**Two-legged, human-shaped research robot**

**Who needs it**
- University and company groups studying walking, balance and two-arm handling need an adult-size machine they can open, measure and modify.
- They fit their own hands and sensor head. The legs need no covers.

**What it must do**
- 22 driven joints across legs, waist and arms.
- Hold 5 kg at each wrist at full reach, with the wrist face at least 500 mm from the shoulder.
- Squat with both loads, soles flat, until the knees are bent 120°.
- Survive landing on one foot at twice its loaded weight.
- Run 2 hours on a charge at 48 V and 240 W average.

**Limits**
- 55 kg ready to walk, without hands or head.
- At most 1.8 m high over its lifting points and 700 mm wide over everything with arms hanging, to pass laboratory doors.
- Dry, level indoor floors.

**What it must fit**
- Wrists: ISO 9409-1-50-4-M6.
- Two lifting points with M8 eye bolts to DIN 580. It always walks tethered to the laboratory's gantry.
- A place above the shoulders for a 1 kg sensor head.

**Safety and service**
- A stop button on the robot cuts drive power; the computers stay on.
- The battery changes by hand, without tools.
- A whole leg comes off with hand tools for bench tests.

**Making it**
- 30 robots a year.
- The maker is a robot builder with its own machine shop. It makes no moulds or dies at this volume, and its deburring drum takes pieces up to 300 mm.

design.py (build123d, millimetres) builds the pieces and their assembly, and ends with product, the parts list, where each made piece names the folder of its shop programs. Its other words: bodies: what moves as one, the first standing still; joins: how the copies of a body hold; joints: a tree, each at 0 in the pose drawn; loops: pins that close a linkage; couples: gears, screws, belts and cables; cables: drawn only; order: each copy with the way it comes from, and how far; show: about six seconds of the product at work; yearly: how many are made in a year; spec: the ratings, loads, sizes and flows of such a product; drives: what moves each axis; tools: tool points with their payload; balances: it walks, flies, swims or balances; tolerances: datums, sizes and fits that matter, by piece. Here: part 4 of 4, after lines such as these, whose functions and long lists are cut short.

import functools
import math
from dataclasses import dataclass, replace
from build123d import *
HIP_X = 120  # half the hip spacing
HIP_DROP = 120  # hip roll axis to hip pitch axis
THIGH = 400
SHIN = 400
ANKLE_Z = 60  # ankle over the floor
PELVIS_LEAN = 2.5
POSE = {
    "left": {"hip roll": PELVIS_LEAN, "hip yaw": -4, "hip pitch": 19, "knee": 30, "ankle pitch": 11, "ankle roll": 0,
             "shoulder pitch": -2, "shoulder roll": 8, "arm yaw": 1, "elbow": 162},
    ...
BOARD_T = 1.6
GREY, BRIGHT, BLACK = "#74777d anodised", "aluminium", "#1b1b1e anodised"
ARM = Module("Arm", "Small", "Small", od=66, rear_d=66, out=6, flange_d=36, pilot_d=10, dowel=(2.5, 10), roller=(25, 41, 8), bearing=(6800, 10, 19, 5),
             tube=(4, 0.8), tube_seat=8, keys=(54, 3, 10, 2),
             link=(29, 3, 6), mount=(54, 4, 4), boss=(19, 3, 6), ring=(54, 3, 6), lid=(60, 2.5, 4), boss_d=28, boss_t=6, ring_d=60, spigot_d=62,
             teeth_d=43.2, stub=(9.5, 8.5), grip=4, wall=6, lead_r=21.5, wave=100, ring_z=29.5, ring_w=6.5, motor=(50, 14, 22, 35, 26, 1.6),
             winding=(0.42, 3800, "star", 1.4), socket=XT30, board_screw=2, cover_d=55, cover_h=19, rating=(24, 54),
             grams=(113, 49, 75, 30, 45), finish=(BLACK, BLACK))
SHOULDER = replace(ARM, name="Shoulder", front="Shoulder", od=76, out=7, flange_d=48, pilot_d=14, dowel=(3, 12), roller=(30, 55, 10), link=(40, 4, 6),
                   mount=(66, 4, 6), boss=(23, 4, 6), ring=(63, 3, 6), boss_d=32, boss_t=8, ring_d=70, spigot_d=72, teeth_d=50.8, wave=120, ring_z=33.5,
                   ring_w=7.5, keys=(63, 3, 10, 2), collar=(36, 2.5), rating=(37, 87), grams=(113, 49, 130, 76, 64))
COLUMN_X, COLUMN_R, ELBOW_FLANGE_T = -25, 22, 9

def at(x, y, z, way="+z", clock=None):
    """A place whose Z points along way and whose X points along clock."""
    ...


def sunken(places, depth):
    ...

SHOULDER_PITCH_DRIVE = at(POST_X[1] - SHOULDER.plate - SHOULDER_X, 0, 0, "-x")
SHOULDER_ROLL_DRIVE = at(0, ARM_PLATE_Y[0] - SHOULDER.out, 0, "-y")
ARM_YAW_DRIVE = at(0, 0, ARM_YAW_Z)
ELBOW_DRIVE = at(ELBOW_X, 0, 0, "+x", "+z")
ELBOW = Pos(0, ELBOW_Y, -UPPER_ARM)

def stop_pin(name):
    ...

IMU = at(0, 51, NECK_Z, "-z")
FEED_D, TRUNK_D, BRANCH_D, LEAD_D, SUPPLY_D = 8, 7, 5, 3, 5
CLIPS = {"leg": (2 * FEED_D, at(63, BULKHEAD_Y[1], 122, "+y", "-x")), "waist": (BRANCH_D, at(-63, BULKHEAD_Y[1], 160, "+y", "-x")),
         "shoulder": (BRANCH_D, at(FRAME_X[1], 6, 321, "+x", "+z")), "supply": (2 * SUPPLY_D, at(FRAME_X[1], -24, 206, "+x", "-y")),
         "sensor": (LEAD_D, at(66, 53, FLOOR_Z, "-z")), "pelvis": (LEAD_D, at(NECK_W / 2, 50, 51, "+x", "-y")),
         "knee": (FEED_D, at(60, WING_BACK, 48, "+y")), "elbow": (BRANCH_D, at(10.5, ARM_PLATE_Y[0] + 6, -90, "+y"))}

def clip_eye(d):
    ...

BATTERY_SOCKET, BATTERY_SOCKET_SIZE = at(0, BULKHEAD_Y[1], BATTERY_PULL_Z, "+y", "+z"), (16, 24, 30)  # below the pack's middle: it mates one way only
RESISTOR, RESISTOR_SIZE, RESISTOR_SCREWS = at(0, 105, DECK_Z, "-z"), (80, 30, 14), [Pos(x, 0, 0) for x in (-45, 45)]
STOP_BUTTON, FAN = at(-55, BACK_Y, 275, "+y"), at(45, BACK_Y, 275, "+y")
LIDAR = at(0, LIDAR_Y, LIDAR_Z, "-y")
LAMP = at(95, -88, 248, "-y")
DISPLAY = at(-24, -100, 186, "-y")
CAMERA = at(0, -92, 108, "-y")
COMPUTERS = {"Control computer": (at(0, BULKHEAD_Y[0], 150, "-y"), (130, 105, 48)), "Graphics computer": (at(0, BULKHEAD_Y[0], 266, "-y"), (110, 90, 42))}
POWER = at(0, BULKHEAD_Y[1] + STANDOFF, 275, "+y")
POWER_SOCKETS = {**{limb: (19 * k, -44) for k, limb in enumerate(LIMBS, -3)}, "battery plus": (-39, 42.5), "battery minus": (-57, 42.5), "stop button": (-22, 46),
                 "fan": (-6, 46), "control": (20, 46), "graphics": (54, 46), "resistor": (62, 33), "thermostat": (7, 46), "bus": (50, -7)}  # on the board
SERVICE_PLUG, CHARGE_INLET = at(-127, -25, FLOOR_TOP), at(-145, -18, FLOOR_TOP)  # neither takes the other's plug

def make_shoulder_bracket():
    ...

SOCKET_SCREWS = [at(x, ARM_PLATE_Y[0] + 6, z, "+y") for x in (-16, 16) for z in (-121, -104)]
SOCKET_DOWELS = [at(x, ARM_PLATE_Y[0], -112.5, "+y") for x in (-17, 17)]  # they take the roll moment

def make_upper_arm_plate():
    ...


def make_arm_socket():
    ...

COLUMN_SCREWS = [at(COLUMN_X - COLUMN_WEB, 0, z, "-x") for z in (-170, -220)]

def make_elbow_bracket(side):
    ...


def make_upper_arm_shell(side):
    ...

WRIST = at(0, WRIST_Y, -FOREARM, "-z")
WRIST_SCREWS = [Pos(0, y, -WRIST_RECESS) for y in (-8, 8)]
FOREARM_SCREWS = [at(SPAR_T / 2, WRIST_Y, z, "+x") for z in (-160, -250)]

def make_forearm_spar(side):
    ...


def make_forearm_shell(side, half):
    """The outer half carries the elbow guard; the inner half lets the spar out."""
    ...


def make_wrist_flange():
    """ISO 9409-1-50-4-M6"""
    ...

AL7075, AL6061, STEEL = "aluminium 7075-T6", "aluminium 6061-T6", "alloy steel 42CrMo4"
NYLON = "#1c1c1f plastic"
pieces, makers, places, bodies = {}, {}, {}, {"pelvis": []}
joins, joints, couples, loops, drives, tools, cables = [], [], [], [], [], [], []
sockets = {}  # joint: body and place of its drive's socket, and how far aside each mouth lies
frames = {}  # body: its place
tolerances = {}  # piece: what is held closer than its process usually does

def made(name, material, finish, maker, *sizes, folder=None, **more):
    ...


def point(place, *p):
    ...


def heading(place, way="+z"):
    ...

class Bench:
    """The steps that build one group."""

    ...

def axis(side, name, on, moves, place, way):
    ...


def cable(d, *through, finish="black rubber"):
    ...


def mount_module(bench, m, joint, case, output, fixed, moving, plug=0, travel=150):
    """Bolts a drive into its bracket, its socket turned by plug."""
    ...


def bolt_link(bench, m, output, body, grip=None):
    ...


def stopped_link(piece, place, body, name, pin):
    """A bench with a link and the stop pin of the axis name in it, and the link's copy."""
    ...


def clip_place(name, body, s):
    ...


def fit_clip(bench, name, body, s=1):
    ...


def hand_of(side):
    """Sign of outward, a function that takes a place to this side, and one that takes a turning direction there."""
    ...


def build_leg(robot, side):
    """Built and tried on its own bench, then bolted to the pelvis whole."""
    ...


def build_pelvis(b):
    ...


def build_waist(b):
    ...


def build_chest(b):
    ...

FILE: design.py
def build_arm(b, side):
    s, own, spin = hand_of(side)
    shoulder, upper, lower, forearm = (f"{side} {n}" for n in ("shoulder", "upper arm", "elbow link", "forearm"))
    pitched = frames[shoulder]
    rolled = axis(side, "shoulder roll", shoulder, upper, pitched, spin("-y"))
    yawed = axis(side, "arm yaw", upper, lower, rolled, spin("-z"))
    bent = axis(side, "elbow", lower, forearm, yawed * ELBOW, "-x")
    outward, inward = heading(yawed, (s, 0, 0)), heading(yawed, (-s, 0, 0))
    roll_output = rolled * SHOULDER_ROLL_DRIVE * Rot(0, 0, 90)

    b.put(made("Shoulder bracket", AL6061, BLACK, make_shoulder_bracket), pitched * Rot(0, 90 - 90 * s, 0), shoulder, heading(pitched, (s, 0, 0)))
    bolt_link(b, SHOULDER, pitched * own(SHOULDER_PITCH_DRIVE), shoulder)
    mount_module(b, SHOULDER, f"{side} shoulder roll", pitched * SHOULDER_ROLL_DRIVE, roll_output, shoulder, upper, plug=-90 - 60 * s)

    a = Bench(f"{side} arm")
    socket = a.put(made("Arm socket", AL6061, BLACK, make_arm_socket), rolled, upper)
    a.dowels(4, 12, 6, [rolled * p for p in SOCKET_DOWELS], upper, socket)
    mount_module(a, ARM, f"{side} arm yaw", rolled * own(ARM_YAW_DRIVE), yawed * own(ARM_YAW_DRIVE), upper, lower, plug=180)
    a.put(made("Upper arm plate", AL6061, BLACK, make_upper_arm_plate), rolled, upper, heading(rolled, "+y"))
    a.screws("Cap", 4, 14, [rolled * p for p in SOCKET_SCREWS], upper)
    fit_clip(a, "elbow", upper)
    a.put(made(f"Elbow bracket {side}", AL6061, BLACK, make_elbow_bracket, side), yawed, lower, heading(yawed, "-z"))
    bolt_link(a, ARM, yawed * own(ARM_YAW_DRIVE), lower, ELBOW_FLANGE_T)
    a.put(made(f"Upper arm shell {side}", "PA12", NYLON, make_upper_arm_shell, side), yawed, lower, outward)
    a.screws("Tapping", 2.9, 19, [yawed * own(p) for p in COLUMN_SCREWS], lower)
    mount_module(a, ARM, f"{side} elbow", yawed * ELBOW * own(ELBOW_DRIVE), bent * own(ELBOW_DRIVE), lower, forearm)
    a.fit(stopped_link(made(f"Forearm spar {side}", AL6061, BLACK, make_forearm_spar, side), bent, forearm, "elbow", bent * own(stop_pin("elbow")))[0], inward)
    bolt_link(a, ARM, bent * own(ELBOW_DRIVE), forearm)
    flange = a.put(made("Wrist flange", AL6061, BLACK, make_wrist_flange), bent * WRIST, forearm, heading(bent, "-z"))
    a.screws("Countersunk", 5, 16, [bent * WRIST * p for p in WRIST_SCREWS], forearm)
    for half, way in (("inner", inward), ("outer", outward)):
        a.put(made(f"Forearm {half} shell {side}", "PA12", NYLON, make_forearm_shell, side, half), bent, forearm, way)
    a.screws("Tapping", 2.9, 25, sunken([bent * own(p) for p in FOREARM_SCREWS], -4), forearm)
    b.fit(a, heading(rolled, "+y"), 8)
    b.first(heading(rolled, (s * 150, 0, 0)))
    bolt_link(b, SHOULDER, roll_output, upper)
    tools.append({"on": flange, "at": point(bent * WRIST), "payload_kg": 5})


stance = POSE["left"]
PELVIS_Z = (ANKLE_Z + SHIN * math.cos(math.radians(stance["ankle pitch"])) + THIGH * math.cos(math.radians(stance["hip pitch"]))
            + HIP_DROP + HIP_X * math.sin(math.radians(PELVIS_LEAN)))
frames["pelvis"] = Pos(0, 0, PELVIS_Z) * Rot(0, PELVIS_LEAN, 0)
robot = Bench()
build_pelvis(robot)
build_leg(robot, "left")
build_leg(robot, "right")
build_waist(robot)
build_chest(robot)
build_arm(robot, "left")
build_arm(robot, "right")


# ================================================================ Harness
def on(body, *points, s=1):
    return [(body, frames[body] * Pos(s * x, y, z)) for x, y, z in points]


def plug(joint, k):
    """One of the two mouths of a drive's socket; its Z points out."""
    body, place, aside = sockets[joint]
    return body, place * at(0, k * aside, 0, "+x")


def port(place, *p, way="+z", body="chest"):
    return body, frames[body] * place * at(*p or (0, 0, 0), way)


def outlet(name, x=0, y=0):
    return port(POWER * Pos(*POWER_SOCKETS[name]), x, y, BOARD_T)


def clipped(name, body="chest", s=1, beside=0):
    """The middle of a P-clip, and the way through it."""
    x, _, z = clip_eye(CLIPS[name][0])
    place = clip_place(name, body, s) * Pos(x + beside, 0, z)
    return body, place, Vector(heading(place, "+y"))


def lead(d, *stations, finish="black rubber"):
    """A cable that leaves and enters its ends squarely, lies straight in its clips and runs fair through the points between."""
    p, ways = [station[1].position for station in stations], [heading(stations[0][1])]
    for a, b, c, (_, _, *clip) in zip(p, p[1:], p[2:], stations[1:]):
        fair = (b - a).normalized() + (c - b).normalized()
        ways.append(list((clip[0] * clip[0].dot(fair) if clip else fair).normalized()))
    ways.append(heading(stations[-1][1], "-z"))
    cable(d, *([body, point(place), way] for (body, place, *_), way in zip(stations, ways)), finish=finish)


def wire_chest():
    (control, (cw, _, _)), (graphics, (gw, gh, _)) = COMPUTERS.values()
    for k, finish, under, over in ((1, "red rubber", [(-58, 39, 112), (-68, 24, 68), (-92, 2, 48), (-118, -14, 52)], [(-132, 5, 235), (-113, 37, 243), (-67, 73, 233)]),
                                   (-1, "black rubber", [(-52, 39, 106), (-63, 21, 68), (-88, -6, 42), (-118, -24, 50)], [(-126, 4, 240), (-113, 35, 249), (-76, 62, 246)])):
        lead(SUPPLY_D, port(BATTERY_SOCKET, 3.5 * k, -12, 15, way="-y"), *on("chest", *under), port(SERVICE_PLUG, 0, 5.5 * k, 0, way="-z"), finish=finish)
        lead(SUPPLY_D, port(SERVICE_PLUG, 0, 5.5 * k, 44), clipped("supply", s=-1, beside=-2.5 * k), *on("chest", *over), outlet("battery plus" if k > 0 else "battery minus"), finish=finish)
    lead(BRANCH_D, port(BATTERY_SOCKET, 8, 0, 15, way="+x"), *on("chest", (-26, 41, 170), (-92, 40, 173), (-134, 18, 170)), port(CHARGE_INLET, 0, 0, 38))
    lead(BRANCH_D, outlet("resistor"), *on("chest", (66, 74, 250), (88, 94, 284), (74, 99, 314)), port(RESISTOR, RESISTOR_SIZE[0] / 2, 6, 10, way="+x"))
    lead(LEAD_D, outlet("thermostat"), *on("chest", (2, 68, 242), (-16, 76, 280), (-50, 76, 302), (-65, 85, 311), (-57, 97, 317)), port(RESISTOR, -RESISTOR_SIZE[0] / 2, 6, 10, way="-x"))
    lead(LEAD_D, outlet("stop button"), *on("chest", (-30, 54, 246), (-46, 58, 266)), port(STOP_BUTTON, 0, 0, -47, way="-z"))
    lead(LEAD_D, outlet("fan", -2.5), *on("chest", (-4, 85, 255)), port(FAN, -30, 0, -10, way="-x"))
    lead(LEAD_D, outlet("fan", 2.5), *on("chest", (10, 78, 236), (82, 72, 236), (99, 20, 239), (95, -20, 247)), port(LAMP, 0, 0, -42, way="-z"))
    lead(LEAD_D, outlet("control", -2.5), *on("chest", (36, 66, 228), (86, 57, 227), (98, 21, 222), (88, 0, 195)), port(control, cw / 2, 25, 20, way="+x"))
    lead(LEAD_D, outlet("graphics", 2.5), *on("chest", (67, 46, 237), (80, 20, 246)), port(graphics, gw / 2, -10, 20, way="+x"))
    lead(LEAD_D, outlet("graphics", -2.5), *on("chest", (48, 54, 246), (68, 50, 271), (82, 20, 272), (72, -30, 272), (36, -42, 274)), port(LIDAR, 15, -6, -42, way="-z"))
    lead(BRANCH_D, outlet("bus"), *on("chest", (24, 55, 282), (-64, 52, 288), (-87, 23, 274), (-89, -6, 226), (-86, -12, 205)), port(control, -cw / 2, 40, 30, way="-x"))
    lead(LEAD_D, port(LIDAR, 15, 12, -42, way="-z"), *on("chest", (22, -40, 308), (34, -34, 340), (50, -42, 388), (-6, -42, 426), (-58, -42, 388), (-38, -40, 350), (-12, -20, 338)),
         port(graphics, 0, gh / 2, 20, way="+y"))
    lead(LEAD_D, port(graphics, -gw / 2, -20, 30, way="-x"), *on("chest", (-76, -20, 228), (-84, -28, 180), (-83, -22, 150)), port(control, -cw / 2, -15, 36, way="-x"))
    lead(LEAD_D, port(DISPLAY, 0, 0, -10, way="-z"), port(control, -24, 26, 48))
    lead(LEAD_D, port(CAMERA, 0, 0, -10, way="-z"), *on("chest", (6, -54, 130), (20, -50, 212)), port(graphics, 26, -34, 42))
    lead(LEAD_D, port(control, cw / 2, -30, 20, way="+x"), *on("chest", (84, 0, 100), (62, 14, 72)), clipped("sensor"), *on("chest", (36, 120, 46)),
         *on("pelvis", (-10, 130, 160), (8, 100, 108), (36, 68, 90)), clipped("pelvis", "pelvis"), *on("pelvis", (38, 56, 22)), port(IMU, 15, 0, 12, way="+x", body="pelvis"))


def wire_waist():
    lead(BRANCH_D, outlet("waist"), *on("chest", (-6, 63, 300), (-32, 67, 262), (-61, 41, 213), (-53, 29, 180)), clipped("waist"),
         *on("chest", (-53, 29, 97), (-60, 34, 55), (-124, 40, 15), (-150, 56, -35), (-119, 56, -55), (-88, 57, -18)), plug("waist roll", -1))
    lead(TRUNK_D, plug("waist roll", 1), *on("waist", (-110, 54, 112), (-172, 45, 78)), *on("pelvis", (-208, -5, 78), (-178, -48, 36), (-112, -72, 28)), plug("waist yaw", 1))


def wire_leg(side):
    s, thigh, shin = hand_of(side)[0], f"{side} thigh", f"{side} shin"
    slack = {"left": [(101, 165, -88), (151, 131, -85), (218, 103, -101), (276, 75, -115), (296, 104, -96), (248, 126, -82), (204, 91, -75)],
             "right": [(74, 173, -109), (78, 150, -172), (109, 116, -151), (127, 121, -88), (173, 96, -68)]}
    lead(FEED_D, outlet(f"{side} hip"), *on("chest", (33, 64, 306), (66, 69, 280), (80, 46, 246), (78, 33, 209), s=s), clipped("leg", s=s, beside=FEED_D / 2),
         *on("chest", (75, 35, 92), (72, 37, 63), (64, 84, 34), s=s), *on("pelvis", (66, 151, 186), (102, 156, 149), (139, 108, 112), (156, 76, 75), s=s), plug(f"{side} hip yaw", s))
    lead(FEED_D, plug(f"{side} hip yaw", -s), *on("pelvis", (178, 74, 80), (165, 112, 132), (112, 135, 96), (48, 165, 20), (26, 173, -53), (54, 176, -71), s=s), plug(f"{side} hip roll", s))
    lead(FEED_D, plug(f"{side} hip roll", -s), *on("pelvis", *slack[side], s=s), plug(f"{side} hip pitch", s))
    lead(FEED_D, outlet(f"{side} knee"), *on("chest", (52, 63, 306), (82, 60, 286), (91, 43, 250), (88, 34, 211), s=s), clipped("leg", s=s, beside=-FEED_D / 2),
         *on("chest", (83, 30, 91), (82, 37, 57), (63, 81, 25), s=s), *on("pelvis", (44, 150, 177), (42, 141, 117), (47, 94, 90), s=s), clipped("knee", "pelvis", s),
         *on("pelvis", (53, 88, -21), (84, 105, -111), s=s), *on(thigh, (10, 140, -130), (50, 136, -220), (92, 92, -226), s=s), plug(f"{side} knee crank", s))
    lead(TRUNK_D, plug(f"{side} knee crank", -s), *on(thigh, (97, 54, -244), (106, 36, -345), s=s), *on(shin, (178, -16, -34), (138, -58, -74), (72, -80, -78), s=s), plug(f"{side} upper ankle crank", -s))
    lead(TRUNK_D, plug(f"{side} upper ankle crank", s), *on(shin, (36, -68, -104), (0, -72, -129), (-34, -72, -148), s=s), plug(f"{side} lower ankle crank", s))


def wire_arm(side):
    s = hand_of(side)[0]
    lead(BRANCH_D, outlet(f"{side} arm"), *on("chest", (74, 56, 316), (95, 39, 307), (89, 0, 303), (60, -24, 316), s=s), plug(f"{side} shoulder pitch", -s))
    lead(BRANCH_D, plug(f"{side} shoulder pitch", s), *on("chest", (61, -41, 311), (114, -26, 309), s=s), clipped("shoulder", s=s),
         *on("chest", (123, 40, 300), (133, 25, 220), (142, 0, 194), (146, -26, 222), (148, -36, 300), s=s), plug(f"{side} shoulder roll", -s))
    lead(BRANCH_D, plug(f"{side} shoulder roll", s), *on(f"{side} upper arm", (-48, -40, -66), (-52, -46, -106), (-62, -24, -128), (-72, -2, -106), (-68, -3, -66), s=s), plug(f"{side} arm yaw", s))
    lead(BRANCH_D, plug(f"{side} arm yaw", -s), *on(f"{side} upper arm", (-57, 22, -48), (-51, 66, -46), (-12, 63, -38), s=s), clipped("elbow", f"{side} upper arm"),
         *on(f"{side} upper arm", (3, 70, -136), (-2, 95, -199), (10, 80, -250), s=s), *on(f"{side} elbow link", (36, 58, -238), (48, 38, -198), (45, 8, -203), s=s), plug(f"{side} elbow", -s))


wire_chest()
wire_waist()
for hand in ("left", "right"):
    wire_leg(hand)
    wire_arm(hand)


def move(seconds, **limbs):
    return {"move": {f"{side} {name}": angle - POSE[side][name] for side, angles in limbs.items() for name, angle in zip(POSE[side], angles)}, "seconds": seconds}


def copies(piece):
    shape = makers[piece]()
    return [place * shape for place in places[piece]]


if __name__ == "__main__":
    assembly = Compound(children=[
        *copies("Ankle crank"),  # Ankle crank
        *copies("Ankle cross"),  # Ankle cross
        *copies("Ankle gear housing"),  # Ankle gear housing
        *copies("Ankle motor housing"),  # Ankle motor housing
        *copies("Ankle rear cover"),  # Ankle rear cover
        *copies("Ankle wire tube"),  # Ankle wire tube
        *copies("Arm gear housing"),  # Arm gear housing
        *copies("Arm motor housing"),  # Arm motor housing
        *copies("Arm rear cover"),  # Arm rear cover
        *copies("Arm socket"),  # Arm socket
        *copies("Arm wire tube"),  # Arm wire tube
        *copies("Back panel"),  # Back panel
        *copies("Battery guide"),  # Battery guide
        *copies("Bezel"),  # Bezel
        *copies("Bulkhead"),  # Bulkhead
        *copies("Chest floor"),  # Chest floor
        *copies("Chest shell"),  # Chest shell
        *copies("Chest yoke"),  # Chest yoke
        *copies("Elbow bracket left"),  # Elbow bracket left
        *copies("Elbow bracket right"),  # Elbow bracket right
        *copies("Foot"),  # Foot
        *copies("Forearm inner shell left"),  # Forearm inner shell left
        *copies("Forearm inner shell right"),  # Forearm inner shell right
        *copies("Forearm outer shell left"),  # Forearm outer shell left
        *copies("Forearm outer shell right"),  # Forearm outer shell right
        *copies("Forearm spar left"),  # Forearm spar left
        *copies("Forearm spar right"),  # Forearm spar right
        *copies("Front rail"),  # Front rail
        *copies("Heel shaft"),  # Heel shaft
        *copies("Heel sole"),  # Heel sole
        *copies("Hip cup"),  # Hip cup
        *copies("Hip gear housing"),  # Hip gear housing
        *copies("Hip motor housing"),  # Hip motor housing
        *copies("Hip output flange"),  # Hip output flange
        *copies("Hip rear cover"),  # Hip rear cover
        *copies("Hip roll gear housing"),  # Hip roll gear housing
        *copies("Hip roll wire tube"),  # Hip roll wire tube
        *copies("Hip rotor shaft"),  # Hip rotor shaft
        *copies("Hip wire tube"),  # Hip wire tube
        *copies("Hip yaw gear housing"),  # Hip yaw gear housing
        *copies("Hip yoke"),  # Hip yoke
        *copies("Knee coupler"),  # Knee coupler
        *copies("Knee crank"),  # Knee crank
        *copies("Knee gear housing"),  # Knee gear housing
        *copies("Knee motor housing"),  # Knee motor housing
        *copies("Knee rear cover"),  # Knee rear cover
        *copies("Knee rotor shaft"),  # Knee rotor shaft
        *copies("Knee shaft"),  # Knee shaft
        *copies("Knee wire tube"),  # Knee wire tube
        *copies("Large driver board"),  # Large driver board
        *copies("Large end shield"),  # Large end shield
        *copies("Large output flange"),  # Large output flange
        *copies("Lower ankle rod"),  # Lower ankle rod
        *copies("Middle driver board"),  # Middle driver board
        *copies("Middle end shield"),  # Middle end shield
        *copies("Middle output flange"),  # Middle output flange
        *copies("Pelvis socket"),  # Pelvis socket
        *copies("Pelvis wing left"),  # Pelvis wing left
        *copies("Pelvis wing right"),  # Pelvis wing right
        *copies("Power board"),  # Power board
        *copies("Rear rail"),  # Rear rail
        *copies("Shin left"),  # Shin left
        *copies("Shin right"),  # Shin right
        *copies("Shoulder bracket"),  # Shoulder bracket
        *copies("Shoulder deck"),  # Shoulder deck
        *copies("Shoulder gear housing"),  # Shoulder gear housing
        *copies("Shoulder motor housing"),  # Shoulder motor housing
        *copies("Shoulder output flange"),  # Shoulder output flange
        *copies("Shoulder post"),  # Shoulder post
        *copies("Shoulder wire tube"),  # Shoulder wire tube
        *copies("Side frame"),  # Side frame
        *copies("Small driver board"),  # Small driver board
        *copies("Small end shield"),  # Small end shield
        *copies("Small output flange"),  # Small output flange
        *copies("Small rotor shaft"),  # Small rotor shaft
        *copies("Star flange"),  # Star flange
        *copies("Thigh cheek left"),  # Thigh cheek left
        *copies("Thigh cheek right"),  # Thigh cheek right
        *copies("Thigh fork left"),  # Thigh fork left
        *copies("Thigh fork right"),  # Thigh fork right
        *copies("Thigh spar left"),  # Thigh spar left
        *copies("Thigh spar right"),  # Thigh spar right
        *copies("Toe sole"),  # Toe sole
        *copies("Upper ankle rod"),  # Upper ankle rod
        *copies("Upper arm plate"),  # Upper arm plate
        *copies("Upper arm shell left"),  # Upper arm shell left
        *copies("Upper arm shell right"),  # Upper arm shell right
        *copies("Waist block"),  # Waist block
        *copies("Waist gear housing"),  # Waist gear housing
        *copies("Waist motor housing"),  # Waist motor housing
        *copies("Waist plate"),  # Waist plate
        *copies("Waist rear cover"),  # Waist rear cover
        *copies("Wrist flange"),  # Wrist flange
        *copies("Yaw gear housing"),  # Yaw gear housing
        *copies("Yaw motor housing"),  # Yaw motor housing
        *copies("Yaw rear cover"),  # Yaw rear cover
        *copies("Yaw rotor shaft"),  # Yaw rotor shaft
        *copies("Yaw wire tube"),  # Yaw wire tube
        *copies("Ankle bush"),  # Ankle bush
        *copies("Ankle planet carrier"),  # Ankle planet carrier
        *copies("Ankle ring gear"),  # Ankle ring gear
        *copies("Ankle sun gear"),  # Ankle sun gear
        *copies("Arm circular spline"),  # Arm circular spline
        *copies("Arm flexspline"),  # Arm flexspline
        *copies("Arm wave generator"),  # Arm wave generator
        *copies("Ball washer"),  # Ball washer
        *copies("Battery"),  # Battery
        *copies("Bearing 6800 inner ring"),  # Bearing 6800 inner ring
        *copies("Bearing 6800 outer ring"),  # Bearing 6800 outer ring
        *copies("Bearing 6802 inner ring"),  # Bearing 6802 inner ring
        *copies("Bearing 6802 outer ring"),  # Bearing 6802 outer ring
        *copies("Board spacer"),  # Board spacer
        *copies("Brake resistor"),  # Brake resistor
        *copies("Button screw M3x8"),  # Button screw M3x8
        *copies("Button screw M4x8"),  # Button screw M4x8
        *copies("Button screw M8x25"),  # Button screw M8x25
        *copies("CAN socket"),  # CAN socket
        *copies("Cable clip 10"),  # Cable clip 10
        *copies("Cable clip 16"),  # Cable clip 16
        *copies("Cable clip 3"),  # Cable clip 3
        *copies("Cable clip 5"),  # Cable clip 5
        *copies("Cable clip 8"),  # Cable clip 8
        *copies("Cap screw M2.5x10"),  # Cap screw M2.5x10
        *copies("Cap screw M2.5x6"),  # Cap screw M2.5x6
        *copies("Cap screw M2x6"),  # Cap screw M2x6
        *copies("Cap screw M3x10"),  # Cap screw M3x10
        *copies("Cap screw M3x12"),  # Cap screw M3x12
        *copies("Cap screw M3x14"),  # Cap screw M3x14
        *copies("Cap screw M3x16"),  # Cap screw M3x16
        *copies("Cap screw M3x30"),  # Cap screw M3x30
        *copies("Cap screw M3x8"),  # Cap screw M3x8
        *copies("Cap screw M4x10"),  # Cap screw M4x10
        *copies("Cap screw M4x12"),  # Cap screw M4x12
        *copies("Cap screw M4x14"),  # Cap screw M4x14
        *copies("Cap screw M4x20"),  # Cap screw M4x20
        *copies("Cap screw M4x25"),  # Cap screw M4x25
        *copies("Cap screw M5x16"),  # Cap screw M5x16
        *copies("Cap screw M5x25"),  # Cap screw M5x25
        *copies("Cap screw M5x35"),  # Cap screw M5x35
        *copies("Cap screw M6x14"),  # Cap screw M6x14
        *copies("Cap screw M6x20"),  # Cap screw M6x20
        *copies("Cap screw M6x25"),  # Cap screw M6x25
        *copies("Charge inlet"),  # Charge inlet
        *copies("Control computer"),  # Control computer
        *copies("Countersunk screw M4x10"),  # Countersunk screw M4x10
        *copies("Countersunk screw M4x12"),  # Countersunk screw M4x12
        *copies("Countersunk screw M5x10"),  # Countersunk screw M5x10
        *copies("Countersunk screw M5x16"),  # Countersunk screw M5x16
        *copies("Coupler bush"),  # Coupler bush
        *copies("Depth camera"),  # Depth camera
        *copies("Fan"),  # Fan
        *copies("Fork bearing inner ring"),  # Fork bearing inner ring
        *copies("Fork bearing outer ring"),  # Fork bearing outer ring
        *copies("Graphics computer"),  # Graphics computer
        *copies("Hardened pin 10x22"),  # Hardened pin 10x22
        *copies("Hardened pin 10x55"),  # Hardened pin 10x55
        *copies("Hardened pin 12x30"),  # Hardened pin 12x30
        *copies("Hardened pin 2.5x10"),  # Hardened pin 2.5x10
        *copies("Hardened pin 3x10"),  # Hardened pin 3x10
        *copies("Hardened pin 3x12"),  # Hardened pin 3x12
        *copies("Hardened pin 4x12"),  # Hardened pin 4x12
        *copies("Hardened pin 4x14"),  # Hardened pin 4x14
        *copies("Hardened pin 4x8"),  # Hardened pin 4x8
        *copies("Hardened pin 5x16"),  # Hardened pin 5x16
        *copies("Hardened pin 6x16"),  # Hardened pin 6x16
        *copies("Hardened pin 6x20"),  # Hardened pin 6x20
        *copies("Heat pad"),  # Heat pad
        *copies("Hip motor rotor"),  # Hip motor rotor
        *copies("Hip motor stator"),  # Hip motor stator
        *copies("Hip planet carrier"),  # Hip planet carrier
        *copies("Hip ring gear"),  # Hip ring gear
        *copies("Hip roll planet carrier"),  # Hip roll planet carrier

        *copies("Hip roll ring gear"),  # Hip roll ring gear
        *copies("Hip roll sun gear"),  # Hip roll sun gear
        *copies("Hip sun gear"),  # Hip sun gear
        *copies("Hip yaw circular spline"),  # Hip yaw circular spline
        *copies("Hip yaw flexspline"),  # Hip yaw flexspline
        *copies("Hip yaw wave generator"),  # Hip yaw wave generator
        *copies("Inertial sensor"),  # Inertial sensor
        *copies("Knee motor rotor"),  # Knee motor rotor
        *copies("Knee motor stator"),  # Knee motor stator
        *copies("Knee planet carrier"),  # Knee planet carrier
        *copies("Knee ring gear"),  # Knee ring gear
        *copies("Knee sun gear"),  # Knee sun gear
        *copies("Lamp"),  # Lamp
        *copies("Lamp nut"),  # Lamp nut
        *copies("Large drive socket"),  # Large drive socket
        *copies("Large housing seal"),  # Large housing seal
        *copies("Large output bearing inner ring"),  # Large output bearing inner ring
        *copies("Large output bearing outer ring"),  # Large output bearing outer ring
        *copies("Large output encoder ring"),  # Large output encoder ring
        *copies("Large rotor encoder ring"),  # Large rotor encoder ring
        *copies("Large tube bearing inner ring"),  # Large tube bearing inner ring
        *copies("Large tube bearing outer ring"),  # Large tube bearing outer ring
        *copies("Large tube seal"),  # Large tube seal
        *copies("Latch body"),  # Latch body
        *copies("Latch nut"),  # Latch nut
        *copies("Latch plunger"),  # Latch plunger
        *copies("Lead grommet"),  # Lead grommet
        *copies("Lidar"),  # Lidar
        *copies("Lidar cushion"),  # Lidar cushion
        *copies("Lifting eye"),  # Lifting eye
        *copies("Lock nut"),  # Lock nut
        *copies("Middle drive socket"),  # Middle drive socket
        *copies("Middle housing seal"),  # Middle housing seal
        *copies("Middle output bearing inner ring"),  # Middle output bearing inner ring
        *copies("Middle output bearing outer ring"),  # Middle output bearing outer ring
        *copies("Needle bearing"),  # Needle bearing
        *copies("Needle bearing inner ring"),  # Needle bearing inner ring
        *copies("Nylon-insert nut"),  # Nylon-insert nut
        *copies("Rod end"),  # Rod end
        *copies("Rod end ball"),  # Rod end ball
        *copies("Service plug"),  # Service plug
        *copies("Shoulder circular spline"),  # Shoulder circular spline
        *copies("Shoulder flexspline"),  # Shoulder flexspline
        *copies("Shoulder housing seal"),  # Shoulder housing seal
        *copies("Shoulder output bearing inner ring"),  # Shoulder output bearing inner ring
        *copies("Shoulder output bearing outer ring"),  # Shoulder output bearing outer ring
        *copies("Shoulder wave generator"),  # Shoulder wave generator
        *copies("Small drive socket"),  # Small drive socket
        *copies("Small housing seal"),  # Small housing seal
        *copies("Small motor rotor"),  # Small motor rotor
        *copies("Small motor stator"),  # Small motor stator
        *copies("Small output bearing inner ring"),  # Small output bearing inner ring
        *copies("Small output bearing outer ring"),  # Small output bearing outer ring
        *copies("Small output encoder ring"),  # Small output encoder ring
        *copies("Small rotor encoder ring"),  # Small rotor encoder ring
        *copies("Small tube bearing inner ring"),  # Small tube bearing inner ring
        *copies("Small tube bearing outer ring"),  # Small tube bearing outer ring
        *copies("Small tube seal"),  # Small tube seal
        *copies("Status display"),  # Status display
        *copies("Stop button"),  # Stop button
        *copies("Stop button contacts"),  # Stop button contacts
        *copies("Stop button nut"),  # Stop button nut
        *copies("Supply socket"),  # Supply socket
        *copies("Tapping screw 2.2x9.5"),  # Tapping screw 2.2x9.5
        *copies("Tapping screw 2.9x19"),  # Tapping screw 2.9x19
        *copies("Tapping screw 2.9x25"),  # Tapping screw 2.9x25
        *copies("Thrust washer"),  # Thrust washer
        *copies("Waist circular spline"),  # Waist circular spline
        *copies("Waist flexspline"),  # Waist flexspline
        *copies("Waist wave generator"),  # Waist wave generator
        *copies("Yaw circular spline"),  # Yaw circular spline
        *copies("Yaw flexspline"),  # Yaw flexspline
        *copies("Yaw motor rotor"),  # Yaw motor rotor
        *copies("Yaw motor stator"),  # Yaw motor stator
        *copies("Yaw wave generator"),  # Yaw wave generator
    ])

product = {
    "name": "Bipedal humanoid research robot",
    "yearly": 30,
    "pieces": pieces,
    "bodies": bodies,
    "joins": joins,
    "joints": joints,
    "loops": loops,
    "couples": couples,
    "drives": drives,
    "tools": tools,
    "tolerances": tolerances,
    "balances": True,
    # Rails. Battery 48 V (54.6 V full), 60 A, with its own fuse and protection: through the supply socket and the XT90 service plug on the
    #   right flank to two 85 A screw terminals on the power board, M5 for plus and M4 for minus.
    #   The capped XT60 beside the service plug is the pack's protected charge inlet, 5 A.
    #   Drive rail 48 V, 60 A, which the controller shares out: behind two solid-state cut-offs in series, each opened by its own contact of
    #   the stop button and read back by the control computer, which stays on. The rail is precharged through 10 ohms.
    #   From 56.4 V a chopper puts what the drives feed back into the brake resistor. Its 10 A fuse clears a shorted chopper (45 A) within
    #   0.4 s, 1 kJ; its thermal switch feeds both contacts of the stop button, and so opens both cut-offs.
    #   With the rail off the robot sinks into its tether; after a stop the drivers wait for the controller's enable.
    #   12 V A, 5 A: control computer, inertial sensor (through the computer), fan, lamp. 12 V B, 5 A: graphics computer, lidar.
    #   5 V, 0.9 A, from the computers' USB ports: display and depth camera.
    # Each drive has its own driver board with both encoders on it; three phase leads and the winding's thermistor lead reach it through
    #   grommets in the end shield. There are no brakes.
    #   Phase current, rated and peak: knee 26 and 73 A, hip and waist 10.5 and 29 A, ankle, shoulder and arm 4.4 and 12.5 A.
    # One cable with 48 V and a CAN pair runs outside the links from socket to socket of each chain, so the drives' wire tubes stay empty:
    #   each hip (XT60, fuse 35 A, 24 A at the rated points): hip yaw, hip roll, hip pitch
    #   each knee (XT60, fuse 35 A, 28 A at the rated points, 60 A for a second): knee, upper and lower ankle drive
    #   waist (XT30, fuse 15 A): roll, yaw
    #   each arm (XT30, fuse 15 A): shoulder pitch, shoulder roll, arm yaw, elbow
    # Each pair has 120 ohms on the power board and in a blind plug in its last socket. At a drive the pair ends in a JST GH plug under the
    #   XT plug; plugs are drawn as part of their sockets, and the pair as part of its cable
    # The seven CAN pairs and the read-back reach the control computer's CAN cards and digital inputs by the bus cable; the eighth channel is the inertial
    #   sensor's. Stop button, brake resistor, its thermal switch, fan and lamp have their own leads to the power board.
    "cables": cables,
    "order": robot.steps,
    "show": [
        move(1.2, left=(2.5, 0, 14, 32, 18, 0, 0, 10, 0, 40), right=(0, 0, 42, 70, 20, 0, 0, 10, 0, 40), waist=(0, -2)),
        move(0.7, left=(2.5, 0, -14, 12, 20, 0, 30, 10, 0, 50), right=(0, 0, 24, 8, 0, 0, -25, 10, 0, 20), waist=(-8, -2)),
        move(0.7, left=(4, 0, 45, 100, 20, 0, 0, 10, 0, 35), right=(0, 0, 18, 38, 20, 0, 0, 10, 0, 35), waist=(0, -4)),
        move(0.7, left=(2.5, 0, 22, 8, 0, 0, -25, 10, 0, 20), right=(0, 0, -16, 14, 24, 0, 30, 10, 0, 50), waist=(8, -2)),
        move(1.4, left=(2.5, 0, 15, 32, 17, 0, 85, 20, 30, 30), right=(18, 25, 70, 100, -10, 10, 40, 80, -50, 80), waist=(30, 10)),
        move(1.3, **{side: tuple(angles.values()) for side, angles in POSE.items()}),
    ],
    "spec": {"grams": 55000, "volts": 48, "watts": 240, "run_hours": 2, "mates": [["Wrist flange-1", "PCD 50"], ["Wrist flange-2", "PCD 50"]]},
}
